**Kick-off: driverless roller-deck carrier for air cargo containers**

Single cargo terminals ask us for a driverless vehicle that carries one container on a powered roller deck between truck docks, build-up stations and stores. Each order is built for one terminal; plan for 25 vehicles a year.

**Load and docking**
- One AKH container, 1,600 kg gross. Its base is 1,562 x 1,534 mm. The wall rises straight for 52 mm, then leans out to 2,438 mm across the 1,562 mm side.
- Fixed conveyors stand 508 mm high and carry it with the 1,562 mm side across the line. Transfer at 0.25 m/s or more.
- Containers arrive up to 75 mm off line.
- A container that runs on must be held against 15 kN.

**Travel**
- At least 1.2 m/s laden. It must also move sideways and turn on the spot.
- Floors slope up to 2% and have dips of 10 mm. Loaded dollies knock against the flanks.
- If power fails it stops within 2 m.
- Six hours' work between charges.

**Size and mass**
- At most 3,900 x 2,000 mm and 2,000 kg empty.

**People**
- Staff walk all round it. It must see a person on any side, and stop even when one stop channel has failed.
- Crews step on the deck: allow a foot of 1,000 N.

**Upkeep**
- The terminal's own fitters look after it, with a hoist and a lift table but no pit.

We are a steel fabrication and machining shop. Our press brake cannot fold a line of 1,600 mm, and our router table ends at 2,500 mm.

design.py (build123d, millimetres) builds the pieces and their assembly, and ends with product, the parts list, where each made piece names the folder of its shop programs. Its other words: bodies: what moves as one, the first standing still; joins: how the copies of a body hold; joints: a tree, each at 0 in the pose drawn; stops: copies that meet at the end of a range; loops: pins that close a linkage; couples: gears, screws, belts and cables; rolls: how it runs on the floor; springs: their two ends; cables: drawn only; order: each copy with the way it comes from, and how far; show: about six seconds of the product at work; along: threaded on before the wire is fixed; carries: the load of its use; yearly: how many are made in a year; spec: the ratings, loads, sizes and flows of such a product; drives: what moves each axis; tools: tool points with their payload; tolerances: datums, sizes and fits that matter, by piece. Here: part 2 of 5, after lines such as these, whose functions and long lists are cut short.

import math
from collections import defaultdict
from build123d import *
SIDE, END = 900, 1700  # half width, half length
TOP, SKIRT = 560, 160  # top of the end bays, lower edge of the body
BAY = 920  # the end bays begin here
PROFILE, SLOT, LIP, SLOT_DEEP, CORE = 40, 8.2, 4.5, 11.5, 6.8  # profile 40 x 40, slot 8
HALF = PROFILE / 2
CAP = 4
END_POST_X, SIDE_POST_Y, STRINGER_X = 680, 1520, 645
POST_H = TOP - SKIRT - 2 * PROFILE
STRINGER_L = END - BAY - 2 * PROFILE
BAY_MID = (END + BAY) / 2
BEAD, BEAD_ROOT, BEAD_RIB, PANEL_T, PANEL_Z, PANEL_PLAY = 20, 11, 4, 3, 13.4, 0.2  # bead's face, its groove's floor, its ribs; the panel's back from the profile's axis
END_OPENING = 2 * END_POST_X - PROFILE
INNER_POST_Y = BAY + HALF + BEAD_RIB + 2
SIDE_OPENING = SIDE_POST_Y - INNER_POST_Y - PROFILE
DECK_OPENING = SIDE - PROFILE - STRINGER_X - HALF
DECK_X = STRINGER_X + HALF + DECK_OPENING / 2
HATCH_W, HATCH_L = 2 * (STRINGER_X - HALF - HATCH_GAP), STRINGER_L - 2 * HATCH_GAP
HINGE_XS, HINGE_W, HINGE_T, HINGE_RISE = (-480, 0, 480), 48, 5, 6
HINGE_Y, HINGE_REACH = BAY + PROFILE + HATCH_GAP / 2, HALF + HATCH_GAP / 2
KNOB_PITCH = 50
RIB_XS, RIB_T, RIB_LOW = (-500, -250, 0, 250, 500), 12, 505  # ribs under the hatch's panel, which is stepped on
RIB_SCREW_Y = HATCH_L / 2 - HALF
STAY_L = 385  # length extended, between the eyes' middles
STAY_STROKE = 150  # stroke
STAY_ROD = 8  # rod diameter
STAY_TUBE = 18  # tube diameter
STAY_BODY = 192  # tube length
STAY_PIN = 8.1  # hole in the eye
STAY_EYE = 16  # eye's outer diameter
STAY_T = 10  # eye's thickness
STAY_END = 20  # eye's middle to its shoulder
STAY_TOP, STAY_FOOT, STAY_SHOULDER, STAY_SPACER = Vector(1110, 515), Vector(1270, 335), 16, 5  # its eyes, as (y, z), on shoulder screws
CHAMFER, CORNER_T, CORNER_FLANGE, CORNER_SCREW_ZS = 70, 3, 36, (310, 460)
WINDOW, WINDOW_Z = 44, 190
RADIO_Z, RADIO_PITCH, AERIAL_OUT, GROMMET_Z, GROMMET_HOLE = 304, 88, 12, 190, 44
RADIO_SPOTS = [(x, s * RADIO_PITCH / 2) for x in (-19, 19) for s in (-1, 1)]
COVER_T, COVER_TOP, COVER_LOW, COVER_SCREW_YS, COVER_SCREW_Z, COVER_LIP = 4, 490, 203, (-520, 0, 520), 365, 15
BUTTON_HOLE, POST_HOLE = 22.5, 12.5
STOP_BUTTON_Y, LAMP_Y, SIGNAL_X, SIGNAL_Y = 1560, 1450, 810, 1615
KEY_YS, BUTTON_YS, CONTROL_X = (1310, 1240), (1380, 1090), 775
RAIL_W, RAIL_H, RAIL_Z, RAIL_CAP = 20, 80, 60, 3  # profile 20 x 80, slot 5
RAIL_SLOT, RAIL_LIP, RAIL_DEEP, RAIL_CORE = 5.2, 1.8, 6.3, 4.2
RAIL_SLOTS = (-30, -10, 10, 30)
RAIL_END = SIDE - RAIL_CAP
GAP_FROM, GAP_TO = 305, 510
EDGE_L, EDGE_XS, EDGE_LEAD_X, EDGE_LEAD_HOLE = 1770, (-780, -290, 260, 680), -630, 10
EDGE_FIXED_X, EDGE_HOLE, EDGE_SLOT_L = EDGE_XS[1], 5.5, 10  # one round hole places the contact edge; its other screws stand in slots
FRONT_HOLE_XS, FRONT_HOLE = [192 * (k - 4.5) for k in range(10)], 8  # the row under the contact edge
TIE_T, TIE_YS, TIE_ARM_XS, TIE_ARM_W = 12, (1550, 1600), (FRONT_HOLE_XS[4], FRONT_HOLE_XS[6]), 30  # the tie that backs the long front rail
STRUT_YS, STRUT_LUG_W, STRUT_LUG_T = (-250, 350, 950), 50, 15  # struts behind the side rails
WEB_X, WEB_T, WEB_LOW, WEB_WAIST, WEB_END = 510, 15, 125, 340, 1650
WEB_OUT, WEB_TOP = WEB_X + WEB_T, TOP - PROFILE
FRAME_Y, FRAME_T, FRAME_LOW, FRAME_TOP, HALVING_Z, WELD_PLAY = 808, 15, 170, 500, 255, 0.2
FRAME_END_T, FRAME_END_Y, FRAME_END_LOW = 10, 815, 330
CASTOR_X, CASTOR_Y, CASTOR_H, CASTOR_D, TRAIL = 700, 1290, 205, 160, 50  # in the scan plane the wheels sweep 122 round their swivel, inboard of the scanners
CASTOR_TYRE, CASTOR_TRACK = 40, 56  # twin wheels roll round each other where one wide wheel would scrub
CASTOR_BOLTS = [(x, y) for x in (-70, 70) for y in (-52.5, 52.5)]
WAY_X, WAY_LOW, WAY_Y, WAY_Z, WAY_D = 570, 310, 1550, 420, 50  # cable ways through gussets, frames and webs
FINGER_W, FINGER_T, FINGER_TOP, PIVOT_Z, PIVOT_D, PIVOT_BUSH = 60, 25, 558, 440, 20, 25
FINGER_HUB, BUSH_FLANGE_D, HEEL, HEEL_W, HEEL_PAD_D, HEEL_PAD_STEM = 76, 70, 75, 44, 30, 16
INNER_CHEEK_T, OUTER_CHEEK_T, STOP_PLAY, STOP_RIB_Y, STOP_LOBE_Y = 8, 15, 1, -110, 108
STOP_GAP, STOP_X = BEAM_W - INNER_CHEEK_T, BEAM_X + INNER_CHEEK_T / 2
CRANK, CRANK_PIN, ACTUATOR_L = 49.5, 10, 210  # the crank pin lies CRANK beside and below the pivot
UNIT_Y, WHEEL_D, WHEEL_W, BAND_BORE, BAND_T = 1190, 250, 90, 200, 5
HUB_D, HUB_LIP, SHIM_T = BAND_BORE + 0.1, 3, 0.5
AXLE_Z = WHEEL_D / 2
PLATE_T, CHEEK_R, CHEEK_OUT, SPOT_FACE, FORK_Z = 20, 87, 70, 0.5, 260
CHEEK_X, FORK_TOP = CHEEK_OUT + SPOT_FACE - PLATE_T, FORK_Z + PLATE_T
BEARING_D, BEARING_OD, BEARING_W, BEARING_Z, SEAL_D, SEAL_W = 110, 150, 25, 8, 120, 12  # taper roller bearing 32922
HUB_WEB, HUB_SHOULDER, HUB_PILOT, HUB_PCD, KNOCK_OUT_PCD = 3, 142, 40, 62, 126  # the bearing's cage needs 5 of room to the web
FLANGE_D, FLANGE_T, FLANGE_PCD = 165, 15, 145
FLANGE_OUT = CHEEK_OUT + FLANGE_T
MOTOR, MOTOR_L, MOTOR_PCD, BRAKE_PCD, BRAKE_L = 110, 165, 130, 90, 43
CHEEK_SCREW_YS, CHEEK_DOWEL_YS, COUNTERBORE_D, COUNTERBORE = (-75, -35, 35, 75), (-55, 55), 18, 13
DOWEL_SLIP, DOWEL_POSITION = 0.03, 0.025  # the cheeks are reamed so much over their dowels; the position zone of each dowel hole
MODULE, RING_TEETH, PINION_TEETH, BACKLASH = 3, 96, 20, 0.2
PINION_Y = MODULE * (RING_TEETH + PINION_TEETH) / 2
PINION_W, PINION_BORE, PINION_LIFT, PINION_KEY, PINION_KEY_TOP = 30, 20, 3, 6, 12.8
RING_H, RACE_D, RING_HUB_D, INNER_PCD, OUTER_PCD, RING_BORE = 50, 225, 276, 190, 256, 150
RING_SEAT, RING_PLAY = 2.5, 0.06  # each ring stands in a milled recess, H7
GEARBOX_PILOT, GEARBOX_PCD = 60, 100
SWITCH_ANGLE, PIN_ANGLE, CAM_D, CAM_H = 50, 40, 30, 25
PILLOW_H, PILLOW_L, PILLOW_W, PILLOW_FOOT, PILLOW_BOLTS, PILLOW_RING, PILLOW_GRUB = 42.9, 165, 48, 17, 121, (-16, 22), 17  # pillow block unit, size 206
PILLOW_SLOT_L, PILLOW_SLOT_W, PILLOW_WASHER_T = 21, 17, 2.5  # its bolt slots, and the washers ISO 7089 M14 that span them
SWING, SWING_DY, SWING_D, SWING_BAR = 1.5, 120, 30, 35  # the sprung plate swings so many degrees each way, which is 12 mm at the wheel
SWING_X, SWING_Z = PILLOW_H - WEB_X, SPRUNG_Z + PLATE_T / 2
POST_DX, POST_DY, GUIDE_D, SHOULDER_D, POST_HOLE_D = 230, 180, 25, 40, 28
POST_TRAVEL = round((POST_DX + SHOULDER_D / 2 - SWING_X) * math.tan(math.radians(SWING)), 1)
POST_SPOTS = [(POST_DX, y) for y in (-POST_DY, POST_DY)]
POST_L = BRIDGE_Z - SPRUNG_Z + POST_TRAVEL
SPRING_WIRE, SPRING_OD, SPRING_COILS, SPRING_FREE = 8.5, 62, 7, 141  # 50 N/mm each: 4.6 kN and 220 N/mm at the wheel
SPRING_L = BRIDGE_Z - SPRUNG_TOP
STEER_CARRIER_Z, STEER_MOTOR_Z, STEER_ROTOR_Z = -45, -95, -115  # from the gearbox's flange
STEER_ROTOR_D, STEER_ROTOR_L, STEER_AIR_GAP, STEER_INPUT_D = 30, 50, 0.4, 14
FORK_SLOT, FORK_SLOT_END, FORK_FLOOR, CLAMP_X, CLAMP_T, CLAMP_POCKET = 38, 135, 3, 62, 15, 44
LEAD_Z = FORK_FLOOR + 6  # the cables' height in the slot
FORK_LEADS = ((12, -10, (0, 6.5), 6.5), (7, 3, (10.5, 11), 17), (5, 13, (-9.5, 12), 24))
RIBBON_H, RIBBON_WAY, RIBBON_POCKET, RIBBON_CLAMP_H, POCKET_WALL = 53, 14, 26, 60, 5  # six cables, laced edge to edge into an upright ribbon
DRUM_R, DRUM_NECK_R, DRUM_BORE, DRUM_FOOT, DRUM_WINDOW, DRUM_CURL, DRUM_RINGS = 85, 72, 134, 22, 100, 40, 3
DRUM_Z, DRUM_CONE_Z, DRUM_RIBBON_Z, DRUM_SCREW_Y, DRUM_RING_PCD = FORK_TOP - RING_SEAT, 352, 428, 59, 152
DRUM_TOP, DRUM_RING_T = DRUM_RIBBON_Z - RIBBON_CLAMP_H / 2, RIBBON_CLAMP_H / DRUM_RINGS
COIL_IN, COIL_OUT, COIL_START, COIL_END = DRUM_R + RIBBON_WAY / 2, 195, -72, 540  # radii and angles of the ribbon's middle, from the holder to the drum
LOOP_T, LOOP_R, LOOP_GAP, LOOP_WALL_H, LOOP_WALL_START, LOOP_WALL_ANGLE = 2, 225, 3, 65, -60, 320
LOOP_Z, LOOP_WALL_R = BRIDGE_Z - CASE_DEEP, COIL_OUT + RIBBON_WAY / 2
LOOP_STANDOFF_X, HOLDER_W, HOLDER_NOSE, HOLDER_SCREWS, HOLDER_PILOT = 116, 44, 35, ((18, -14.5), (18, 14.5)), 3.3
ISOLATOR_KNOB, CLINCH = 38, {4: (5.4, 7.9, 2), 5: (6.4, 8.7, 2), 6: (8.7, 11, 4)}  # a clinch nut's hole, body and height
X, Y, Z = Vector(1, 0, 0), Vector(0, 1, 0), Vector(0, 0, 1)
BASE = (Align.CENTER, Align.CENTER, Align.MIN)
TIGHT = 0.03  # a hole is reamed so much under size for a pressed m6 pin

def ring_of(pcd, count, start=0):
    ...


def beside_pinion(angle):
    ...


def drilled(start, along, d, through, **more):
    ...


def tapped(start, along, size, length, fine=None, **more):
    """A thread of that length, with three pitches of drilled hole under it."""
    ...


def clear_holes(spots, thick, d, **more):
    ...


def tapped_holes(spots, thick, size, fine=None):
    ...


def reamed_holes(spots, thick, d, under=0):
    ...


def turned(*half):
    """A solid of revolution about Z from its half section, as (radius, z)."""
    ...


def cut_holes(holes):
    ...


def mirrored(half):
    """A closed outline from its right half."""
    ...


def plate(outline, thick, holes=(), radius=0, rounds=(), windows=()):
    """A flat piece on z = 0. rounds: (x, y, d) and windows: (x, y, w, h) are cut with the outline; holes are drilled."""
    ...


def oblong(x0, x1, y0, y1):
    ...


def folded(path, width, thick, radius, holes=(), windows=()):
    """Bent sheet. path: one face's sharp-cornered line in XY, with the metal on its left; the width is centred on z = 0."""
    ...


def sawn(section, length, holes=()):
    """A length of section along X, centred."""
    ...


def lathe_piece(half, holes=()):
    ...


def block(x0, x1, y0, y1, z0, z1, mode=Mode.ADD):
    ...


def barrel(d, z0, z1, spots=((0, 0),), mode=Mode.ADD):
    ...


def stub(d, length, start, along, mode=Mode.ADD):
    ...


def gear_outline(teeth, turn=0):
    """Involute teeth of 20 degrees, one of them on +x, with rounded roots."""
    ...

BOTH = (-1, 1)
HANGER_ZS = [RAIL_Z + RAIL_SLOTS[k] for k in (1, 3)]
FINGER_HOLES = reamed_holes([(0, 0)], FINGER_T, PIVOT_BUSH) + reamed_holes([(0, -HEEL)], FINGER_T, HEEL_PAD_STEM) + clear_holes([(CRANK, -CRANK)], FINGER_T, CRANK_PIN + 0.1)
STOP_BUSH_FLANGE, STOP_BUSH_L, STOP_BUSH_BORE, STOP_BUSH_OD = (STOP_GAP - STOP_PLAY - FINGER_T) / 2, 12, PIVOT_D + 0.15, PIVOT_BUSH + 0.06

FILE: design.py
STOP_BUSH_LAND = 5  # the rest of the bore is relieved, so that the finger leans on the cheeks and not on the pin


def thrust_piece(stem, head):
    """The outside of a bronze piece that is pressed into the finger, from the stem's tip to the sliding face."""
    return [(stem / 2 - 0.5, -STOP_BUSH_L), (stem / 2, 1 - STOP_BUSH_L), (stem / 2, 0), (head / 2, 0), (head / 2, STOP_BUSH_FLANGE - 0.5), (head / 2 - 0.5, STOP_BUSH_FLANGE)]


STOP_BUSH = [(STOP_BUSH_BORE / 2, -STOP_BUSH_L), *thrust_piece(STOP_BUSH_OD, BUSH_FLANGE_D), (STOP_BUSH_BORE / 2 + 0.6, STOP_BUSH_FLANGE), (STOP_BUSH_BORE / 2, STOP_BUSH_LAND - STOP_BUSH_L)]
HEEL_PAD = [(0, -STOP_BUSH_L), *thrust_piece(HEEL_PAD_STEM + 0.05, HEEL_PAD_D), (0, STOP_BUSH_FLANGE)]
ACTUATOR_EYE = (STOP_GAP - STOP_PLAY) / 2


def make_stop_finger():
    """The container pushes along its pivot: a bush's flange then bears on the outer cheek and the heel on the inner one."""
    with BuildPart() as finger:
        with BuildSketch() as flat:
            Rectangle(FINGER_W, FINGER_TOP - PIVOT_Z, align=(Align.CENTER, Align.MIN))
            fillet(flat.vertices().group_by(Axis.Y)[-1], 3)
            Circle(FINGER_HUB / 2)
            SlotCenterPoint((0, -HEEL / 2), (0, -HEEL), HEEL_W)
            SlotCenterPoint((CRANK / 2, -CRANK / 2), (CRANK, -CRANK), 30)
        extrude(amount=FINGER_T)
        cut_holes(FINGER_HOLES)
    return finger.part


def make_stop_bush():
    return lathe_piece(STOP_BUSH)


def make_heel_pad():
    return lathe_piece(HEEL_PAD)


def make_actuator():
    """The rear eye is on the origin, the rod leaves toward +x, and the motor lies under the tube."""
    with BuildPart() as case:
        barrel(26, -ACTUATOR_EYE, ACTUATOR_EYE)
        block(0, 22, -13, 13, -ACTUATOR_EYE, ACTUATOR_EYE)
        block(20, 55, -56, 16, -18.5, 18.5)
        stub(30, 105, (55, 0, 0), X)
        stub(35, 85, (55, -37, 0), X)
        stub(20.1, 140, (25, 0, 0), X, Mode.SUBTRACT)
        Hole(CRANK_PIN / 2 + 0.05)
    return case.part


def make_actuator_rod():
    with BuildPart() as rod:
        stub(20, ACTUATOR_L - 69, (25, 0, 0), X)
        block(ACTUATOR_L - 45, ACTUATOR_L, -10, 10, -ACTUATOR_EYE, ACTUATOR_EYE)
        barrel(20, -ACTUATOR_EYE, ACTUATOR_EYE, [(ACTUATOR_L, 0)])
        block(ACTUATOR_L - 37, ACTUATOR_L + 10, -10, 10, -FINGER_T / 2 - 0.3, FINGER_T / 2 + 0.3, Mode.SUBTRACT)
        barrel(CRANK_PIN, -ACTUATOR_EYE, ACTUATOR_EYE, [(ACTUATOR_L, 0)], Mode.SUBTRACT)
    return rod.part


# ================================================================ wheel units; what lies on the axle is drawn along z from the wheel's middle
CHEEK_SPOTS = [(s * (CHEEK_X + PLATE_T / 2), y) for s in BOTH for y in CHEEK_SCREW_YS]
DOWEL_SPOTS = [(s * (CHEEK_X + PLATE_T / 2), y) for s in BOTH for y in CHEEK_DOWEL_YS]
INNER_SPOTS, OUTER_SPOTS = ring_of(INNER_PCD, 8, 22.5), ring_of(OUTER_PCD, 8, 22.5)
GEARBOX_SPOTS, FLANGE_SPOTS, MOTOR_SPOTS = ring_of(GEARBOX_PCD, 4, 45), ring_of(FLANGE_PCD, 4), ring_of(MOTOR_PCD, 4, 45)
HUB_SPOTS, BRAKE_SPOTS = ring_of(HUB_PCD, 6), ring_of(BRAKE_PCD, 3, 30)
FORK_CLAMPS = [(x, y) for x in (-130, 130) for y in (-80, 60)]  # these holes hold the plates on the mill
CHEEK_CLAMPS, SPRUNG_CLAMPS = [(s * y, z) for s in BOTH for y, z in ((72, 75), (18, 105))], [(-250, 0), (200, -80), (200, 80)]
DRUM_SPOTS = [(0, s * DRUM_SCREW_Y) for s in BOTH]
FORK_HOLES = [*clear_holes(INNER_SPOTS + CHEEK_SPOTS, PLATE_T, 11), *tapped_holes(DRUM_SPOTS, PLATE_T, 6), *reamed_holes(DOWEL_SPOTS, PLATE_T, 8, TIGHT), *reamed_holes(beside_pinion(PIN_ANGLE), PLATE_T, 16, TIGHT),
              *tapped_holes([(x, PINION_Y + y) for x, y in GEARBOX_SPOTS], PLATE_T, 8), *tapped_holes(beside_pinion(SWITCH_ANGLE), PLATE_T, 12, 1), *clear_holes(FORK_CLAMPS, PLATE_T, 9)]
CHEEK_H, SPOT_FACE_D = FORK_Z - AXLE_Z, 2 * CHEEK_R + 2
CHEEK_HOLES = tapped_holes(FLANGE_SPOTS, PLATE_T, 8) + clear_holes(CHEEK_CLAMPS, PLATE_T, 9)
CHEEK_EDGE_HOLES = [*[tapped((y, CHEEK_H, PLATE_T / 2), -Y, 10, 27) for y in CHEEK_SCREW_YS], *[drilled((y, CHEEK_H, PLATE_T / 2), -Y, 7.8, 16, ream=8 + DOWEL_SLIP, countersink=9) for y in CHEEK_DOWEL_YS]]
SPRUNG_HOLES = clear_holes([*OUTER_SPOTS, (0, -PINION_Y)], PLATE_T, 11) + clear_holes(SPRUNG_CLAMPS, PLATE_T, 9)
LEAD_IN = 0.5


def cut_seat(place, d, depth):
    """A round seat with a lead-in; its mouth lies on the place's z = 0 and it goes down from there."""
    add(place * turned((0, -depth), (d / 2, -depth), (d / 2, -LEAD_IN), (d / 2 + LEAD_IN, 0), (0, 0)), mode=Mode.SUBTRACT)


def make_fork_plate():
    """The seats of ring and gearbox fix the gears' centres. The slot leads the cables out over both cheeks, and has a floor above the tyre."""
    with BuildPart() as part:
        add(plate(oblong(-150, 150, -120, PINION_Y + 52), PLATE_T, FORK_HOLES, radius=40, windows=[(0, 0, 2 * FORK_SLOT_END, FORK_SLOT)]))
        with Locations(*[(s * (CLAMP_X + CLAMP_T / 2), 0) for s in BOTH]):
            Box(CLAMP_T, CLAMP_POCKET, PLATE_T, align=BASE, mode=Mode.SUBTRACT)
        block(-CLAMP_X, CLAMP_X, -FORK_SLOT / 2, FORK_SLOT / 2, 0, FORK_FLOOR)
        barrel(COUNTERBORE_D, PLATE_T - COUNTERBORE, PLATE_T, CHEEK_SPOTS, Mode.SUBTRACT)
        cut_seat(Pos(0, 0, PLATE_T), RACE_D + RING_PLAY, RING_SEAT)
        cut_seat(Pos(0, PINION_Y, PLATE_T), GEARBOX_PILOT, PLATE_T)
    return part.part


def make_cable_clamp():
    """A slit rubber block, squeezed into a pocket of the fork's slot between cheek and ring; it keeps the cables' twist and pull off their plugs."""
    with BuildPart() as clamp:
        with BuildSketch():
            Rectangle(CLAMP_POCKET + 1, PLATE_T - RING_SEAT, align=(Align.CENTER, Align.MIN))
            for d, y, *_ in FORK_LEADS:
                with Locations((y, LEAD_Z)):
                    Circle(d / 2, mode=Mode.SUBTRACT)
                    Rectangle(0.5, PLATE_T, align=(Align.CENTER, Align.MIN), mode=Mode.SUBTRACT)
        extrude(amount=CLAMP_T)
    return clamp.part


POCKET_END = CLAMP_T / 2 + POCKET_WALL
HOLDER_PLACE = Rot(0, 0, COIL_START) * Pos(COIL_OUT, 0, LOOP_Z) * Rot(0, 0, 90)  # the ribbon passes a pocket along its x
CURL = Vector(DRUM_CURL - COIL_IN, 0)  # the middle of the ribbon's bend into the drum
DRUM_POCKET = CURL + Vector(POCKET_END, -DRUM_CURL)
LOOP_STANDOFFS = [(s * LOOP_STANDOFF_X, y) for s in BOTH for _, y in POST_SPOTS]


def make_ribbon_clamp():
    """A slit rubber block. Pressed into its pocket, it closes on all six cables at one end of their coil."""
    with BuildPart() as clamp:
        with BuildSketch():
            Rectangle(RIBBON_POCKET + 1, RIBBON_CLAMP_H)
            for d, *_, rise in FORK_LEADS:
                with Locations((0, -rise), (0, rise)):
                    Circle(d / 2, mode=Mode.SUBTRACT)
            with Locations((0, -FORK_LEADS[-1][-1])):
                Rectangle(0.5, RIBBON_CLAMP_H, align=(Align.CENTER, Align.MIN), mode=Mode.SUBTRACT)
        extrude(amount=CLAMP_T)
    return clamp.part


DRUM_L, DRUM_CONE = DRUM_TOP - DRUM_Z, DRUM_CONE_Z - DRUM_Z
DRUM_OUTSIDE = [(DRUM_NECK_R - 1, 0), (DRUM_NECK_R, 1), (DRUM_NECK_R, DRUM_CONE), (DRUM_R, DRUM_CONE + DRUM_R - DRUM_NECK_R), (DRUM_R, DRUM_L)]
DRUM_INSIDE = [(DRUM_BORE / 2, DRUM_L), (DRUM_BORE / 2, DRUM_FOOT), (DRUM_WINDOW / 2 + 2, DRUM_FOOT), (DRUM_WINDOW / 2, DRUM_FOOT - 2), (DRUM_WINDOW / 2, 2), (DRUM_WINDOW / 2 + 2, 0)]
DRUM_RING_SPOTS = [tuple(Vector(DRUM_RING_PCD / 2, 0).rotate(Axis.Z, angle))[:2] for angle in range(75, 360, 90)]
DRUM_HOLES = [*[drilled((x, y, 0), Z, 6.6, DRUM_FOOT) for x, y in DRUM_SPOTS], *[tapped((x, y, DRUM_L), -Z, 6, 21) for x, y in DRUM_RING_SPOTS]]
DRUM_RING_HOLES = clear_holes(DRUM_RING_SPOTS, DRUM_RING_T, 6.6)


def make_cable_drum():
    """It turns with the fork and lines the bores of slewing ring and sprung plate. The ribbon winds on the rings on top of it, and the cables go down inside it."""
    return lathe_piece([*DRUM_OUTSIDE, *DRUM_INSIDE], DRUM_HOLES)


def make_drum_ring():
    """A stack of them tops the drum. The ribbon curls in through their gap to a clamp."""
    lip = CURL + Vector(0, -DRUM_CURL - RIBBON_WAY / 2)
    with BuildSketch() as gap:
        with Locations(CURL):
            Rectangle(2 * DRUM_CURL, 2 * DRUM_CURL, align=Align.MAX)
            Circle(DRUM_CURL - RIBBON_WAY / 2, mode=Mode.SUBTRACT)
        with Locations(lip):
            Rectangle(2 * POCKET_WALL, DRUM_CURL, align=Align.MAX, mode=Mode.SUBTRACT)
        with Locations(DRUM_POCKET):
            Rectangle(CLAMP_T, RIBBON_POCKET)
            Rectangle(2 * POCKET_END + 2, RIBBON_WAY)
    with BuildPart() as ring:
        with BuildSketch() as plan:
            Circle(DRUM_R)
            Circle(DRUM_BORE / 2, mode=Mode.SUBTRACT)
            Polygon(*oblong(-DRUM_R, DRUM_POCKET.X + POCKET_END, DRUM_POCKET.Y - RIBBON_POCKET, 0), align=None)  # the clamp's boss
            Circle(DRUM_R, mode=Mode.INTERSECT)
            add(gap.sketch, mode=Mode.SUBTRACT)
            fillet(plan.vertices().filter_by(lambda v: abs(v.X - lip.X + 2 * POCKET_WALL) < 0.01 or abs(v.X - DRUM_POCKET.X - POCKET_END) < 0.01), 3)
        extrude(amount=DRUM_RING_T)
        cut_holes(DRUM_RING_HOLES)
    return ring.part


def make_ribbon_holder():
    """It takes the coil's fixed end; its mouth flares to the drum's radius."""
    floor = WAY_Z - RIBBON_CLAMP_H / 2 - LOOP_Z
    with BuildPart() as holder:
        with BuildSketch() as plan:
            Polygon(*oblong(-POCKET_END, HOLDER_NOSE, -HOLDER_W / 2, HOLDER_W / 2), align=None)
            fillet(plan.vertices(), 3)
        extrude(amount=floor + RIBBON_CLAMP_H)
        with BuildSketch(Plane.XY.offset(floor)):
            Polygon(*oblong(POCKET_END, HOLDER_NOSE, 0, HOLDER_W / 2), align=None)
            with Locations((POCKET_END, RIBBON_WAY / 2 + DRUM_R)):
                Circle(DRUM_R, mode=Mode.SUBTRACT)
            Rectangle(2 * HOLDER_NOSE, RIBBON_WAY)
            Rectangle(CLAMP_T, RIBBON_POCKET)
        extrude(amount=RIBBON_CLAMP_H, mode=Mode.SUBTRACT)
        fillet(holder.edges().filter_by(Axis.Z).group_by(Axis.X)[-1].filter_by(lambda e: abs(e.center().Y) < RIBBON_WAY), 3)
        barrel(HOLDER_PILOT, 0, 18, HOLDER_SCREWS, Mode.SUBTRACT)
    return holder.part


HOLDER_SPOTS = [tuple((HOLDER_PLACE * Pos(spot)).position)[:2] for spot in HOLDER_SCREWS]


def make_loop_tray():
    """It hangs under the bridge bars and carries the coil, clear of the sprung plate and its screws."""
    with BuildPart() as tray:
        Cylinder(LOOP_R, LOOP_T, align=BASE)
        Hole(DRUM_R + LOOP_GAP)
        with Locations(*LOOP_STANDOFFS):
            Hole(3.3)
        with Locations(*HOLDER_SPOTS):
            Hole(2.25)
    return tray.part


def make_loop_wall():
    """The unwinding coil leans on it; the cables come in by its gap."""
    with BuildPart() as wall:
        with BuildSketch(Plane.XZ):
            Polygon(*oblong(LOOP_WALL_R, LOOP_WALL_R + LOOP_T, 0, LOOP_WALL_H), align=None)
        revolve(axis=Axis.Z, revolution_arc=LOOP_WALL_ANGLE)
    return wall.part


def cheek_outline(height):
    with BuildSketch() as outline:
        Circle(CHEEK_R)
        Rectangle(2 * CHEEK_R, height, align=(Align.CENTER, Align.MIN))
    return outline.sketch


def make_fork_cheek():
    """Top edge, flange face and bore are milled in one set-up, so that the two bearings stand in line."""
    with BuildPart() as cheek:
        extrude(cheek_outline(CHEEK_H), amount=PLATE_T)
        barrel(SPOT_FACE_D, PLATE_T - SPOT_FACE, PLATE_T, mode=Mode.SUBTRACT)
        cut_seat(Pos(0, 0, PLATE_T - SPOT_FACE), SEAL_D, PLATE_T)
        cut_holes(CHEEK_HOLES + CHEEK_EDGE_HOLES)
    return cheek.part


def make_sprung_plate():
    """A swing arm: its axle lies along the vehicle, so that driving and braking neither bind it nor lift the wheel."""
    half = [(SWING_X + SWING_BAR / 2, -85), (0, -PINION_Y - 26), (POST_DX + 40, -POST_DY - 38)]
    with BuildPart() as part:
        add(plate([*half, *[(x, -y) for x, y in half[::-1]]], PLATE_T, SPRUNG_HOLES, radius=20, rounds=[(0, 0, RING_BORE), *[(x, y, POST_HOLE_D) for x, y in POST_SPOTS]]))
        cut_seat(Rot(180, 0, 0), RING_HUB_D + RING_PLAY, RING_SEAT)
    return part.part


SWING_END = [(SWING_D / 2 - 1, SWING_DY + PILLOW_RING[1] + 1), (SWING_D / 2 - 0.01, SWING_DY + PILLOW_RING[1]), (SWING_D / 2 - 0.01, SWING_DY + PILLOW_RING[0]), (SWING_BAR / 2, SWING_DY + PILLOW_RING[0])]


def make_swing_axle():
    half = [(0, SWING_END[0][1]), *SWING_END]
    return lathe_piece([*half, *[(r, -z) for r, z in half[::-1]]])


def make_pillow_block():
    """Cast housing with its self-aligning outer ring; its foot seats on z = 0 and its axis lies along y."""
    with BuildPart() as housing:
        block(-PILLOW_L / 2, PILLOW_L / 2, -PILLOW_W / 2, PILLOW_W / 2, 0, PILLOW_FOOT)
        block(-41, 41, -13, 13, 0, PILLOW_H)
        stub(82, 26, (0, -13, PILLOW_H), Y)
        stub(7, 52, (0, 0, PILLOW_H), Z)  # grease nipple
        stub(40.1, 26, (0, -13, PILLOW_H), Y, Mode.SUBTRACT)
        stub(50.1, 10, (0, -5, PILLOW_H), Y, Mode.SUBTRACT)  # ball track
        with BuildSketch():
            with Locations(*ring_of(PILLOW_BOLTS, 2)):
                SlotOverall(PILLOW_SLOT_L, PILLOW_SLOT_W)
        extrude(amount=PILLOW_FOOT, mode=Mode.SUBTRACT)
    return housing.part


def make_pillow_ring():
    r, (z0, z1) = SWING_D / 2, PILLOW_RING
    with BuildPart() as ring:
        add(turned((r, z0), (20, z0), (20, -4.95), (25, -4.95), (25, 4.95), (20, 4.95), (20, z1), (r, z1)))
        stub(6, 25, (0, 0, PILLOW_GRUB), X, Mode.SUBTRACT)
    return ring.part


CUP_SEAT = BEARING_OD - 0.06  # P7
HUB_BORE = [(HUB_PILOT / 2, HUB_WEB - LEAD_IN), (HUB_PILOT / 2 + LEAD_IN, HUB_WEB), (HUB_SHOULDER / 2, HUB_WEB), (HUB_SHOULDER / 2, BEARING_Z), (CUP_SEAT / 2, BEARING_Z)]
HUB_FACE, HUB_LIP_FACE = WHEEL_W / 2, WHEEL_W / 2 + HUB_LIP
HUB_BORES = [[(r, s * z) for r, z in (*HUB_BORE, (CUP_SEAT / 2, face - 1), (CUP_SEAT / 2 + 1, face))] for s, face in zip(BOTH, (HUB_FACE, HUB_LIP_FACE))]
HUB_RIM = [(HUB_D / 2 - 1, -HUB_FACE), (HUB_D / 2, 2 - HUB_FACE), (HUB_D / 2, HUB_FACE), (BAND_BORE / 2 + 4, HUB_FACE), (BAND_BORE / 2 + 4, HUB_LIP_FACE)]  # a knurled seat, and a lip that the band stops on
HUB = [*HUB_BORES[0], *HUB_RIM, *HUB_BORES[1][::-1]]
HUB_HOLES = [drilled((x, y, HUB_WEB), -Z, d, 2 * HUB_WEB) for d, ring in ((9, HUB_SPOTS), (12, ring_of(KNOCK_OUT_PCD, 3, 30))) for x, y in ring]  # the carrier's screws, and a punch's way to the cups
SEAT_FROM, SEAT_TO = BEARING_Z + 1, BEARING_Z + BEARING_W
BRAKE_PASSAGE, SPINDLE_FLOOR = 30, 58


def spigot(flange):
    """Seats for a bearing's cone (g6) and a seal's lip, and a flange whose back lies at that z."""
    cone, lip = BEARING_D / 2 - 0.015, SEAL_D / 2 - 0.05
    return [(cone - 1, SEAT_FROM), (cone, SEAT_FROM + 1), (cone, SEAT_TO), (SEAL_D / 2 - 0.5, SEAT_TO), (lip, SEAT_TO + 1), (lip, flange), (FLANGE_D / 2, flange), (FLANGE_D / 2, FLANGE_OUT - 1), (FLANGE_D / 2 - 1, FLANGE_OUT)]


SPIGOT = spigot(CHEEK_OUT + SHIM_T)
SPINDLE = [(42, SEAT_FROM), *SPIGOT, (BRAKE_PASSAGE / 2, FLANGE_OUT), (BRAKE_PASSAGE / 2, SPINDLE_FLOOR), (42, SPINDLE_FLOOR)]
FLANGE_HOLES = [drilled((x, y, FLANGE_OUT), -Z, 9, FLANGE_T) for x, y in FLANGE_SPOTS]
SPINDLE_HOLES = FLANGE_HOLES + [tapped((x, y, FLANGE_OUT), -Z, 5, 15) for x, y in BRAKE_SPOTS]
POST_SHANK = PLATE_T + 2 * POST_TRAVEL
POST = [(0, 0), (GUIDE_D / 2 - 1, 0), (GUIDE_D / 2, 1), (GUIDE_D / 2, POST_SHANK), (SHOULDER_D / 2, POST_SHANK), (SHOULDER_D / 2, POST_L - 1), (SHOULDER_D / 2 - 1, POST_L), (0, POST_L)]
POST_HOLES = [tapped((0, 0, 0), Z, 12, 26), tapped((0, 0, POST_L), -Z, 12, 26)]
CAM_HOLES = [tapped((CAM_H / 2, 0, 0), -X, 10, CAM_H + 3)]


def make_wheel_hub():
    return lathe_piece(HUB, HUB_HOLES)


def make_brake_spindle():
    return lathe_piece(SPINDLE, SPINDLE_HOLES)


def make_spindle_shim():
    """Its thickness is chosen at assembly, from 0.3 to 0.8, to leave the taper bearings 0.05 of end float."""
    with BuildPart() as shim:
        Cylinder(FLANGE_D / 2, SHIM_T, align=BASE)
        Hole(SEAL_D / 2 + 0.5)
        with Locations(*FLANGE_SPOTS):
            Hole(4.5)
    return shim.part


def make_guide_post():
    """It guides a spring and hangs free in the sprung plate; its shoulder and its washer end the swing."""
    return lathe_piece(POST, POST_HOLES)


def make_steering_cam():
    return sawn(Circle(CAM_D / 2), CAM_H, CAM_HOLES)


def make_spring():
    return lathe_piece(oblong(SPRING_OD / 2 - SPRING_WIRE, SPRING_OD / 2, 0, SPRING_L))


def make_pinion():
    with BuildPart() as pinion:
        extrude(gear_outline(PINION_TEETH), amount=PINION_W, dir=Z)
        r = PINION_BORE / 2
        add(turned((0, 0), (r + LEAD_IN, 0), (r, LEAD_IN), (r, PINION_W), (0, PINION_W)), mode=Mode.SUBTRACT)
        block(0, PINION_KEY_TOP, -PINION_KEY / 2, PINION_KEY / 2, 0, PINION_W, Mode.SUBTRACT)
    return pinion.part


def make_tyre_band():
    return lathe_piece(oblong(BAND_BORE / 2, BAND_BORE / 2 + BAND_T, -WHEEL_W / 2, WHEEL_W / 2))


def make_tyre():
    with BuildPart() as tyre:
        add(turned(*oblong(BAND_BORE / 2 + BAND_T, WHEEL_D / 2, -WHEEL_W / 2, WHEEL_W / 2)))
        fillet(tyre.edges().filter_by(GeomType.CIRCLE).group_by(SortBy.RADIUS)[-1], 8)
    return tyre.part


def make_bearing_cup():
    return lathe_piece([(69, BEARING_Z), (BEARING_OD / 2, BEARING_Z), (BEARING_OD / 2, BEARING_Z + 20), (72.5, BEARING_Z + 20)])


def make_bearing_cone():
    """With its rollers, and their cage that stands out toward the web."""
    return lathe_piece([(BEARING_D / 2, BEARING_Z), (62, BEARING_Z), (63, BEARING_Z - 2), (67.5, BEARING_Z - 2), (69.3, BEARING_Z + 2), (72.45, BEARING_Z + 20), (66, SEAT_TO), (BEARING_D / 2, SEAT_TO)])


def lip_seal(shaft, bore, width, z1):
    r, out, z0, wall = shaft / 2, bore / 2, z1 - width, width / 4
    return lathe_piece([(r - 0.2, z0 + 1.3 * wall), (r + wall, z0 + 0.7 * wall), (r + 1.3 * wall, z1 - wall), (out - wall, z1 - wall), (out - wall, z0), (out, z0), (out, z1), (r + 1, z1)])


def make_shaft_seal():
    return lip_seal(SEAL_D, BEARING_OD, SEAL_W, WHEEL_W / 2)


def make_brake_seal():
    """It keeps the bearings' grease off the brake's lining."""
    return lip_seal(14, BRAKE_PASSAGE, 7, FLANGE_OUT - 2)


def make_reducer_housing():
    """Its ring gear's case is the spindle of the motor-side bearing."""
    inside = [(47.5, FLANGE_OUT), (47.5, FLANGE_OUT - 3.5), (17, FLANGE_OUT - 3.5), (17, 42), (7.05, 42), (7.05, 38.1), (48.05, 38.1), (48.05, 19.9), (40.05, 19.9), (40.05, SEAT_FROM)]
    with BuildPart() as housing:
        add(turned(*spigot(CHEEK_OUT), *inside))
        cut_holes(FLANGE_HOLES)
        barrel(8, CHEEK_OUT, FLANGE_OUT, MOTOR_SPOTS, Mode.SUBTRACT)
    return housing.part

def make_reducer_carrier():
    with BuildPart() as carrier:
        add(turned((7.1, -2), (HUB_PILOT / 2 - 0.02, -2), (HUB_PILOT / 2 - 0.02, HUB_WEB), (40, HUB_WEB), (40, 20), (48, 20), (48, 38), (7.1, 38)))
        barrel(8, HUB_WEB, HUB_WEB + 22, HUB_SPOTS, Mode.SUBTRACT)
    return carrier.part


def keyed_bore(d, key, top, z0, z1):
    barrel(d, z0, z1, mode=Mode.SUBTRACT)
    block(0, top, -key / 2, key / 2, z0, z1, Mode.SUBTRACT)


def make_reducer_sun():
    """It takes the motor's shaft at one end and runs through to the brake."""
    with BuildPart() as sun:
        add(turned((0, -FLANGE_OUT - 24), (6.5, -FLANGE_OUT - 24), (7, -FLANGE_OUT - 23.5), (7, 42.1), (16.95, 42.1), (16.95, 81), (0, 81)))
        keyed_bore(19, 6, 12.3, 50, 81)
        block(4, 9, -2.5, 2.5, -FLANGE_OUT - 20, -FLANGE_OUT - 2)  # key
    return sun.part


def make_traction_motor():
    z0, z1 = FLANGE_OUT, FLANGE_OUT + MOTOR_L
    with BuildPart() as motor:
        with BuildSketch(Plane.XY.offset(z0 + 12)) as body:
            Rectangle(MOTOR, MOTOR)
            chamfer(body.vertices(), 29)
        extrude(amount=MOTOR_L - 40)
        with BuildSketch(Plane.XY.offset(z0)):
            RectangleRounded(MOTOR, MOTOR, 8)
        extrude(amount=12)
        barrel(94.95, z0 - 3, z0)
        barrel(92, z1 - 28, z1)  # encoder cap
        block(-20, 20, MOTOR / 2, MOTOR / 2 + 16, z0 + 20, z0 + 60)  # power and encoder sockets
        add(turned((0, z0 - 3), (9.55, z0 - 3), (9.55, z0 + 20), (28.3, z0 + 20), (28.3, z1 - 40), (0, z1 - 40)), mode=Mode.SUBTRACT)
        barrel(9, z0, z0 + 12, MOTOR_SPOTS, Mode.SUBTRACT)
    return motor.part


def make_traction_rotor():
    z0, z1 = FLANGE_OUT, FLANGE_OUT + MOTOR_L
    with BuildPart() as rotor:
        add(turned((0, 50), (9, 50), (9.5, 50.5), (9.5, z0 + 20.1), (28, z0 + 20.1), (28, z1 - 40.1), (0, z1 - 40.1)))
        block(6, 12, -3, 3, 53, 78)  # key
    return rotor.part


BRAKE_LEVER = Plane((0, 0, FLANGE_OUT + 6), x_dir=X.rotate(Axis.Z, 30))


def make_brake():
    """Its hand release latches open and is reached through the hatch, so that a dead vehicle can be pushed; the release switch then keeps it from starting."""
    z0, z1 = FLANGE_OUT, FLANGE_OUT + BRAKE_L
    with BuildPart() as brake:
        add(turned((39, z0), (51.5, z0), (51.5, z1 - 2), (49.5, z1), (16, z1), (16, z0 + 10), (39, z0 + 10)))
        barrel(5.5, z0, z1, BRAKE_SPOTS, Mode.SUBTRACT)
        block(-8, 8, 50, 60, z0 + 18, z0 + 34)  # coil socket
        with BuildSketch(BRAKE_LEVER):
            Circle(58)
            Circle(51, mode=Mode.SUBTRACT)
            split(bisect_by=Plane.YZ)
        extrude(amount=10)  # yoke
        stub(8, 90, BRAKE_LEVER.from_local_coords((55, 0, 5)), BRAKE_LEVER.x_dir)
        stub(18, 35, BRAKE_LEVER.from_local_coords((140, 0, 5)), BRAKE_LEVER.x_dir)  # handle
    return brake.part


def make_release_switch():
    """It sits on the brake's magnet. The lever, as soon as it leaves its rest, presses the plunger and forces both contacts open."""
    with BuildPart() as switch:
        with BuildSketch(BRAKE_LEVER.offset(16)):
            with Locations((64, 0)):
                RectangleRounded(32, 16, 2)
            Circle(51.5, mode=Mode.SUBTRACT)
        extrude(amount=18)
        stub(5, 6.8, BRAKE_LEVER.from_local_coords((72, 0, 16)), -Z)  # plunger
    return switch.part


def make_brake_disc():
    z0 = FLANGE_OUT
    with BuildPart() as disc:
        add(turned((0, z0 + 0.1), (38, z0 + 0.1), (38, z0 + 9.9), (14, z0 + 9.9), (14, z0 + 22), (0, z0 + 22)))
        keyed_bore(14, 5, 9.3, z0, z0 + 22)
    return disc.part


def make_slewing_inner_ring():
    r = RACE_D / 2
    with BuildPart() as ring:
        add(turned((RING_BORE / 2, 0), (r, 0), (r, 19), (r + 6, 25), (r, 31), (r, RING_H - 7), (RING_BORE / 2, RING_H - 7)))
        barrel(10, 0, 20, INNER_SPOTS, Mode.SUBTRACT)
    return ring.part


def make_slewing_gear_ring():
    r = RACE_D / 2 + 0.05
    with BuildPart() as ring:
        extrude(Pos(0, 0, RING_SEAT + 5) * gear_outline(RING_TEETH, 180 / RING_TEETH), amount=PINION_W - 3, dir=Z)
        barrel(RING_HUB_D, RING_SEAT + PINION_W + 2, RING_H)
        add(turned((0, 0), (r, 0), (r, 18.95), (r + 6.05, 25), (r, 31.05), (r, RING_H), (0, RING_H)), mode=Mode.SUBTRACT)
        barrel(10, RING_H - 20, RING_H, OUTER_SPOTS, Mode.SUBTRACT)
    return ring.part


def make_steering_gearbox():
    """Its flange seats on z = 0 and it hangs below."""
    with BuildPart() as gearbox:
        with BuildSketch():
            RectangleRounded(90, 90, 8)
        extrude(amount=-10)
        barrel(GEARBOX_PILOT - 0.04, 0, 5)
        barrel(80, -80, -10)
        barrel(74, STEER_MOTOR_Z, -80)  # motor adapter
        add(turned((0, 5), (13.05, 5), (13.05, -20), (30, -20), (30, STEER_CARRIER_Z), (0, STEER_CARRIER_Z)), mode=Mode.SUBTRACT)
        barrel(STEER_INPUT_D + 0.1, STEER_MOTOR_Z, STEER_CARRIER_Z, mode=Mode.SUBTRACT)
        barrel(9, -10, 0, GEARBOX_SPOTS, Mode.SUBTRACT)
    return gearbox.part


def make_steering_motor():
    with BuildPart() as motor:
        with BuildSketch(Plane.XY.offset(STEER_MOTOR_Z)) as body:
            Rectangle(60, 60)
            chamfer(body.vertices(), 9)
        extrude(amount=-110)
        block(-46, -30, -12, 12, -135, -110)  # plug socket
        barrel(STEER_INPUT_D + 0.1, STEER_ROTOR_Z, STEER_MOTOR_Z, mode=Mode.SUBTRACT)
        barrel(STEER_ROTOR_D + 2 * STEER_AIR_GAP, STEER_ROTOR_Z - STEER_ROTOR_L - 0.1, STEER_ROTOR_Z + 0.1, mode=Mode.SUBTRACT)
    return motor.part


def make_steering_rotor():
    """Its shaft is the gearbox's sun and reaches up to the planet carrier."""
    with BuildPart() as rotor:
        barrel(STEER_ROTOR_D, STEER_ROTOR_Z - STEER_ROTOR_L, STEER_ROTOR_Z)
        barrel(STEER_INPUT_D, STEER_ROTOR_Z, STEER_CARRIER_Z)
    return rotor.part


def make_steering_shaft():
    seat = PLATE_T + PINION_LIFT
    end = seat + PINION_W - 0.5
    with BuildPart() as shaft:
        add(turned((0, -44.9), (29.9, -44.9), (29.9, -20.1), (13, -20.1), (13, seat), (PINION_BORE / 2, seat), (PINION_BORE / 2, end), (0, end)))
        block(6.5, 12.5, -PINION_KEY / 2, PINION_KEY / 2, seat + 2, end - 2)  # key
        barrel(6, end - 18, end, mode=Mode.SUBTRACT)
    return shaft.part


def make_limit_switch():
    with BuildPart() as switch:
        barrel(12, -20, PLATE_T + 18)
        with BuildSketch():
            RegularPolygon(8.5, 6, major_radius=False)
        extrude(amount=-4)
    return switch.part


def make_castor_plate():
    with BuildPart() as top:
        with BuildSketch():
            RectangleRounded(175, 140, 12)
        extrude(amount=-10)
        add(turned((0, -10), (55, -10), (55, -20), (20, -20), (20, -34.1), (30, -34.1), (30, -40), (0, -40)))
        barrel(14, -10, 0, CASTOR_BOLTS, Mode.SUBTRACT)
    return top.part


CASTOR_AXLE = CASTOR_D / 2 - CASTOR_H


def make_castor_fork():
    """One leg between the two wheels, which trail at +y."""
    leg, reach = CASTOR_TRACK - CASTOR_TYRE - 2, (CASTOR_TRACK + CASTOR_TYRE) / 2 + 1
    with BuildPart() as fork:
        add(turned((20.05, -20.1), (55, -20.1), (55, -34), (20.05, -34)))
        with BuildSketch(Plane.YZ):
            Polygon((32, -34), (TRAIL - 26, CASTOR_AXLE), (TRAIL + 26, CASTOR_AXLE), (TRAIL + 26, -60), (54, -25), (32, -25), align=None)
            Polygon((-52, -25), (-52, -48), (TRAIL - 20, CASTOR_AXLE - 16), (TRAIL, -41), (-32, -41), (-32, -25), align=None)
            with Locations((TRAIL, CASTOR_AXLE)):
                Circle(26)
        extrude(amount=leg / 2, both=True)
        for s in BOTH:
            stub(20, reach, (0, TRAIL, CASTOR_AXLE), s * X)
            stub(30, 6, (s * reach, TRAIL, CASTOR_AXLE), s * X)  # axle nut
    return fork.part


def make_castor_wheel():
    face = CASTOR_TYRE / 2
    side = [(10.05, face + 0.8), (24, face + 0.8), (26, 5), (CASTOR_D / 2 - 20, 5), (CASTOR_D / 2 - 16, face), (CASTOR_D / 2 - 5, face), (CASTOR_D / 2, face - 5)]
    return lathe_piece([*side, *[(r, -z) for r, z in side[::-1]]])


# ================================================================ body
def profile_section():
    slot = mirrored([(SLOT / 2, HALF + 1), (SLOT / 2, HALF - LIP), (10, HALF - LIP), (10, 12), (7, HALF - SLOT_DEEP)])
    with BuildSketch() as section:
        RectangleRounded(PROFILE, PROFILE, 4)
        with PolarLocations(0, 4):
            Polygon(*slot[::-1], align=None, mode=Mode.SUBTRACT)
        with GridLocations(30, 30, 2, 2):
            Rectangle(5, 5, mode=Mode.SUBTRACT)
        Circle(CORE / 2, mode=Mode.SUBTRACT)
    return section.sketch


def cross_holes(xs, side, shank=9, head=13.5):
    """For screws right through the profile, mostly M8 into the next one's core; their heads sink to the floor of the slot on that side."""
    return [h for x in xs for h in (drilled(X * x + side * HALF, -side, shank, PROFILE - SLOT_DEEP), drilled(X * x + side * HALF, -side, head, LIP + 2))]


def core_threads(length, size=8, deep=26, spots=(0,)):
    return [tapped((s * length / 2, 0, z), -s * X, size, deep) for s in BOTH for z in spots]


STRINGER_XS = (HALF - SIDE, -STRINGER_X, STRINGER_X, SIDE - HALF)
END_POST_XS, SIDE_POST_YS = (-END_POST_X, END_POST_X), (-SIDE_POST_Y, -INNER_POST_Y, INNER_POST_Y, SIDE_POST_Y)
WEB_XS, STILE_XS = (-WEB_X - WEB_T / 2, WEB_X + WEB_T / 2), (HALF - HATCH_W / 2, HATCH_W / 2 - HALF)
STILE_L = HATCH_L - 2 * PROFILE
PROFILES = {  # length and holes
    "End top rail": (2 * (SIDE - CAP), cross_holes(STRINGER_XS, -Y) + cross_holes(END_POST_XS, Z)),
    "Inner top rail": (2 * (SIDE - CAP), cross_holes(STRINGER_XS, Y) + cross_holes(WEB_XS, Z)),
    "Side top rail": (STRINGER_L, core_threads(STRINGER_L) + cross_holes([SIDE_POST_Y - BAY_MID], Z)),
    "Stringer": (STRINGER_L, core_threads(STRINGER_L)),
    "Upright": (POST_H, core_threads(POST_H) + cross_holes([z - (TOP + SKIRT) / 2 for z in CORNER_SCREW_ZS], Z, 6.6, 10.5)),
    "End lower rail": (2 * (END_POST_X + HALF - CAP), cross_holes(END_POST_XS, -Z)),
    "Side lower rail": (2 * (SIDE_POST_Y + HALF - CAP), cross_holes(SIDE_POST_YS, -Z)),
    "Hatch rail": (HATCH_W, cross_holes(STILE_XS, -Y)),
    "Hatch stile": (STILE_L, core_threads(STILE_L))}


def make_end_top_rail():
    return sawn(profile_section(), *PROFILES["End top rail"])


def make_inner_top_rail():
    return sawn(profile_section(), *PROFILES["Inner top rail"])


def make_side_top_rail():
    return sawn(profile_section(), *PROFILES["Side top rail"])


def make_stringer():
    return sawn(profile_section(), *PROFILES["Stringer"])


def make_upright():
    return sawn(profile_section(), *PROFILES["Upright"])


def make_end_lower_rail():
    return sawn(profile_section(), *PROFILES["End lower rail"])


def make_side_lower_rail():
    return sawn(profile_section(), *PROFILES["Side lower rail"])


def make_hatch_rail():
    return sawn(profile_section(), *PROFILES["Hatch rail"])


def make_hatch_stile():
    return sawn(profile_section(), *PROFILES["Hatch stile"])


def bead_section():
    """Two ribs stand in the profile's slot; the groove under the face holds the panel."""
    front, back, wall, rib = PANEL_Z + PANEL_T + 0.15, PANEL_Z - 0.15, 2.4, SLOT / 2 - 0.15
    with BuildSketch() as section:
        Polygon((0, -8), (wall, -8), (wall, front), (BEAD_ROOT - wall, front), (BEAD_ROOT - wall, back - wall), (BEAD, back - wall), (BEAD, back), (BEAD_ROOT, back), (BEAD_ROOT, front), (BEAD, front),
                (BEAD, front + wall), (0, front + wall), (0, rib), (-BEAD_RIB, rib), (-BEAD_RIB, rib - wall), (0, rib - wall), (0, wall - rib), (-BEAD_RIB, wall - rib), (-BEAD_RIB, -rib), (0, -rib), align=None)
    return section.sketch


BEADS = {"End bead": END_OPENING, "Upright bead": POST_H, "Side bead": SIDE_OPENING, "Deck bead": STRINGER_L, "Short deck bead": DECK_OPENING,
         "Hatch bead": HATCH_W - 2 * PROFILE, "Short hatch bead": STILE_L}


def bead(name):
    length = BEADS[name]
    with BuildPart() as part:
        extrude(Plane.YZ * bead_section(), amount=length / 2 + 5, both=True)
        for s in BOTH:
            split(bisect_by=Plane((s * length / 2, 0, 0), z_dir=(s, 1, 0)), keep=Keep.BOTTOM)
    return part.part


def make_end_bead():
    return bead("End bead")


def make_upright_bead():
    return bead("Upright bead")


def make_side_bead():
    return bead("Side bead")


def make_deck_bead():
    return bead("Deck bead")


def make_short_deck_bead():
    return bead("Short deck bead")


def make_hatch_bead():
    return bead("Hatch bead")


def make_short_hatch_bead():
    return bead("Short hatch bead")


def panel(w, h, rounds=()):
    x, y = w / 2 - BEAD_ROOT - PANEL_PLAY, h / 2 - BEAD_ROOT - PANEL_PLAY
    return plate(oblong(-x, x, -y, y), PANEL_T, rounds=rounds)


def make_end_panel():
    return panel(END_OPENING, POST_H)


def make_side_panel():
    return panel(SIDE_OPENING, POST_H)


def make_hatch_panel():
    return panel(HATCH_W - 2 * PROFILE, STILE_L)


RIB_HOLES = [*[drilled((s * RIB_SCREW_Y, RIB_LOW, RIB_T / 2), Y, 6.6, WEB_TOP - RIB_LOW) for s in BOTH], *tapped_holes([(BAY_MID - STAY_TOP.X, STAY_TOP.Y)], RIB_T, 6)]


def make_hatch_rib():
    """It hangs under the hatch's rails, and reaches up between their beads to the panel."""
    end, top = RIB_SCREW_Y + 13, TOP - HALF + PANEL_Z
    return plate(mirrored([(end, RIB_LOW), (end, WEB_TOP), (STILE_L / 2 - 5, WEB_TOP), (STILE_L / 2 - BEAD - 3, top)]), RIB_T, RIB_HOLES, radius=2)


DECK_ROUNDS = [(0, BAY_MID - y, BUTTON_HOLE) for y in (STOP_BUTTON_Y, LAMP_Y)]


def make_rear_deck_panel():
    return panel(DECK_OPENING, STRINGER_L, DECK_ROUNDS)


def make_front_deck_panel():
    return panel(DECK_OPENING, STRINGER_L, [*DECK_ROUNDS, (SIGNAL_X - DECK_X, BAY_MID - SIGNAL_Y, POST_HOLE)])


def make_control_panel():
    return panel(DECK_OPENING, STRINGER_L, [*DECK_ROUNDS, (DECK_X - SIGNAL_X, BAY_MID - SIGNAL_Y, POST_HOLE), *[(DECK_X - CONTROL_X, BAY_MID - y, BUTTON_HOLE) for y in KEY_YS + BUTTON_YS]])


CORNER_H = TOP - PROFILE - SKIRT - 1
CORNER_Z = SKIRT + CORNER_H / 2
CORNER_FACE = Vector(SIDE - CHAMFER / 2, CHAMFER / 2 - END)  # the middle of the chamfer
CORNER_OUT = Vector(1, -1).normalized()


def corner(flip, windows=(), nuts=()):
    """A corner panel as it stands at front right or rear left; with flip = -1 it stands on its head at the other two corners."""
    x, y = END_POST_X + HALF, SIDE_POST_Y + HALF
    level = lambda z: Z * flip * (z - CORNER_Z)
    screws = [(spot + level(z), normal, CLINCH[6][0], None) for z in CORNER_SCREW_ZS for spot, normal in ((Vector(x, HALF - END), X), (Vector(SIDE - HALF, -y), Y))]
    return dict(path=[(x, CORNER_FLANGE - END), (x, -END), (SIDE - CHAMFER, -END), (SIDE, CHAMFER - END), (SIDE, -y), (SIDE - CORNER_FLANGE, -y)], width=CORNER_H, thick=CORNER_T, radius=CORNER_T,
                windows=[*screws, *[(CORNER_FACE + level(z), CORNER_OUT, size, r) for z, size, r in windows],
                         *[(CORNER_FACE + Z.cross(CORNER_OUT) * x + level(RADIO_Z + y), CORNER_OUT, CLINCH[4][0], None) for x, y in nuts]])


CORNERS = {"Radio corner": corner(1, [(GROMMET_Z, GROMMET_HOLE, None)], RADIO_SPOTS), "Front scanner corner": corner(-1, [(WINDOW_Z, (WINDOW, WINDOW), 4)]),
           "Rear scanner corner": corner(1, [(WINDOW_Z, (WINDOW, WINDOW), 4)]), "Plain corner": corner(-1)}


def make_radio_corner():
    return folded(**CORNERS["Radio corner"])


def make_front_scanner_corner():
    return folded(**CORNERS["Front scanner corner"])


def make_rear_scanner_corner():
    return folded(**CORNERS["Rear scanner corner"])


def make_plain_corner():
    return folded(**CORNERS["Plain corner"])


def make_side_cover():
    end, notch, low = BAY - 18, FRAME_END_Y - 2, FRAME_END_LOW - 4
    return plate(mirrored([(end, COVER_LOW), (end, low), (notch, low), (notch, COVER_TOP)]), COVER_T, radius=2, rounds=[(y, COVER_SCREW_Z, 7) for y in COVER_SCREW_YS])


LIP_L, LIP_T = 2 * FRAME_Y - 4, 2


def make_cover_lip():  # an angle bonded on, since the brake is too short to fold it
    return sawn(Polygon((0, 0), (COVER_LIP, 0), (COVER_LIP, LIP_T), (LIP_T, LIP_T), (LIP_T, COVER_LIP), (0, COVER_LIP), align=None), LIP_L)


def make_end_cap():
    with BuildPart() as cap:
        with BuildSketch():
            RectangleRounded(PROFILE, PROFILE, 4)
        extrude(amount=CAP)
        barrel(CORE + 0.08, -8, 0)
    return cap.part


def hinge_leaf(knuckles, way):
    """The pin lies on X."""
    with BuildPart(mode=Mode.PRIVATE) as leaf:
        block(-HINGE_W / 2, HINGE_W / 2, *sorted((way * 6.5, way * 35)), -HINGE_RISE, HINGE_T - HINGE_RISE)
        for x0, x1 in knuckles:
            stub(11, x1 - x0, (x0, 0, 0), X)
            block(x0, x1, *sorted((0, way * 7)), 0.5 - HINGE_RISE, HINGE_T - HINGE_RISE)
        if way > 0:
            stub(5, HINGE_W, (-HINGE_W / 2, 0, 0), X)
        else:
            stub(5.1, HINGE_W, (-HINGE_W / 2, 0, 0), X, Mode.SUBTRACT)
        cut_holes([drilled((0, way * HINGE_REACH, HINGE_T - HINGE_RISE), -Z, 6.6, HINGE_T, countersink=13.5)])
    return leaf.part


def make_fixed_leaf():
    return hinge_leaf([(-HINGE_W / 2, -12), (12, HINGE_W / 2)], 1)


def make_hatch_leaf():
    return hinge_leaf([(-11.9, 11.9)], -1)


def make_hatch_knob():
    with BuildPart() as knob:
        with BuildSketch():
            RectangleRounded(KNOB_PITCH + 14, 36, 8)
        extrude(amount=5)
        add(turned((0, 5), (17, 5), (17, 20), (18.5, 22), (18.5, 38), (16.5, 40), (0, 40)))
        barrel(6.6, 0, 5, ring_of(KNOB_PITCH, 2), Mode.SUBTRACT)
    return knob.part


STAY_PUSHED = STAY_L - (STAY_FOOT - STAY_TOP).length
STAY_ARM, STAY_SPAN = [eye - Vector(HINGE_Y, TOP + HINGE_RISE) for eye in (STAY_TOP, STAY_FOOT)]
HATCH_OPEN = math.degrees(math.acos((STAY_ARM.length ** 2 + STAY_SPAN.length ** 2 - STAY_L ** 2) / (2 * STAY_ARM.length * STAY_SPAN.length))) - STAY_ARM.get_angle(STAY_SPAN)


def stay_helper(x, way):
    with BuildPart() as eye:  # a flat eye at x, its neck pointing along way
        Cylinder(STAY_EYE / 2, STAY_T)
        with Locations((way * (STAY_END - 3) / 2, 0, 0)):
            Box(STAY_END - 3, 0.8 * STAY_EYE, STAY_T)
        with Locations(Location((way * (STAY_END - 1.5), 0, 0), (0, 90, 0))):
            Cylinder(0.45 * STAY_EYE, 3)  # the round shoulder
        Cylinder(STAY_PIN / 2, STAY_T, mode=Mode.SUBTRACT)
    return eye.part.moved(Location((x, 0, 0)))


def make_stay_tube():
    with BuildPart() as tube:
        with Locations(Location((STAY_END, 0, 0), (0, 90, 0))):
            Cylinder(STAY_TUBE / 2, STAY_BODY, align=(Align.CENTER, Align.CENTER, Align.MIN))
        fillet(tube.faces().sort_by(Axis.X)[0].edges(), 0.2 * STAY_TUBE)
        fillet(tube.faces().sort_by(Axis.X)[-1].edges(), 0.1 * STAY_TUBE)
        with Locations(Location((STAY_END + STAY_BODY - 0.6 * STAY_TUBE, 0, 0), (0, 90, 0))):
            Torus(STAY_TUBE / 2 + 0.6, 1.2, mode=Mode.SUBTRACT)  # the groove rolled in to hold the rod's guide
        with Locations(Location((STAY_END + STAY_BODY, 0, 0), (0, 90, 0))):
            Cylinder(STAY_ROD / 2 + 0.1, STAY_BODY - 6, align=(Align.CENTER, Align.CENTER, Align.MAX), mode=Mode.SUBTRACT)
        add(stay_helper(0, 1))
    return tube.part


def make_stay_rod():
    with BuildPart() as rod:
        with Locations(Location((STAY_L - STAY_END, 0, 0), (0, 90, 0))):
            Cylinder(STAY_ROD / 2, STAY_L - 2 * STAY_END - 8 - STAY_STROKE, align=(Align.CENTER, Align.CENTER, Align.MAX))  # its inner end stops short of the tube's end when pushed in
        add(stay_helper(STAY_L, -1))
    return rod.part


# ================================================================ bumper
def rail_section():
    face = RAIL_W / 2
    slot = mirrored([(RAIL_SLOT / 2, face + 1), (RAIL_SLOT / 2, face - RAIL_LIP), (5.4, face - RAIL_LIP), (5.4, 6.8), (2.7, face - RAIL_DEEP)])[::-1]
    with BuildSketch() as section:
        RectangleRounded(RAIL_W, RAIL_H, 1.5)
        with Locations(*[Location((0, z), a) for z in RAIL_SLOTS for a in (90, -90)], Location((0, RAIL_SLOTS[-1]), 0), Location((0, RAIL_SLOTS[0]), 180)):
            Polygon(*slot, align=None, mode=Mode.SUBTRACT)
        with Locations(*[(0, z) for z in RAIL_SLOTS]):
            Circle(RAIL_CORE / 2, mode=Mode.SUBTRACT)
        with Locations(*[(0, z + 10) for z in RAIL_SLOTS[:-1]]):
            Polygon((-2.4, -5.5), (2.4, -5.5), (6, -2.2), (6, 2.2), (2.4, 5.5), (-2.4, 5.5), (-6, 2.2), (-6, -2.2), align=None, mode=Mode.SUBTRACT)
    return section.sketch


CORNER_ZS = RAIL_SLOTS[0], RAIL_SLOTS[2]
EDGE_Z = RAIL_SLOTS[3]


def end_rail(x0, x1):
    """Length and holes of the bumper rail from x0 to x1."""
    spots = [*[(s * (SIDE - RAIL_W / 2), z, 5.5) for s in BOTH for z in CORNER_ZS], (EDGE_FIXED_X, EDGE_Z, EDGE_HOLE), (EDGE_LEAD_X, RAIL_SLOTS[1], EDGE_LEAD_HOLE),
             *[(x, RAIL_SLOTS[2], 5.5 if x in TIE_ARM_XS else FRONT_HOLE) for x in FRONT_HOLE_XS]]
    return x1 - x0, [drilled((x - (x0 + x1) / 2, -RAIL_W / 2, z), Y, d, RAIL_W) for x, z, d in spots if x0 < x < x1]


RAIL_SPANS = {"Long front bumper": (-RAIL_END, GAP_FROM), "Short front bumper": (GAP_TO, RAIL_END), "Rear bumper": (-RAIL_END, RAIL_END)}
EDGE_SLOT_XS = {name: [x - (x0 + x1) / 2 for x in EDGE_XS if x0 < x < x1 and x != EDGE_FIXED_X] for name, (x0, x1) in RAIL_SPANS.items()}
STRUT_L = SIDE - RAIL_W - WEB_OUT - STRUT_LUG_T
RAILS = {**{name: end_rail(*span) for name, span in RAIL_SPANS.items()},
         "Bumper strut": (STRUT_L, [tapped((-STRUT_L / 2, 0, z - RAIL_Z), X, 5, 24) for z in HANGER_ZS]),
         "Side bumper": (2 * END, core_threads(2 * END, 5, 18, CORNER_ZS) + [drilled((0, -RAIL_W / 2, z - RAIL_Z), Y, 5.5, RAIL_W) for z in HANGER_ZS])}


def slotted_rail(name):
    with BuildPart() as rail:
        add(sawn(rail_section(), *RAILS[name]))
        with BuildSketch(Plane.XZ):
            with Locations(*[(x, EDGE_Z) for x in EDGE_SLOT_XS[name]]):
                SlotOverall(EDGE_SLOT_L, EDGE_HOLE)
        extrude(amount=RAIL_W / 2, both=True, mode=Mode.SUBTRACT)
    return rail.part


def make_long_front_bumper():
    return slotted_rail("Long front bumper")


def make_short_front_bumper():
    return slotted_rail("Short front bumper")


def make_rear_bumper():
    return slotted_rail("Rear bumper")


def make_side_bumper():
    return sawn(rail_section(), *RAILS["Side bumper"])
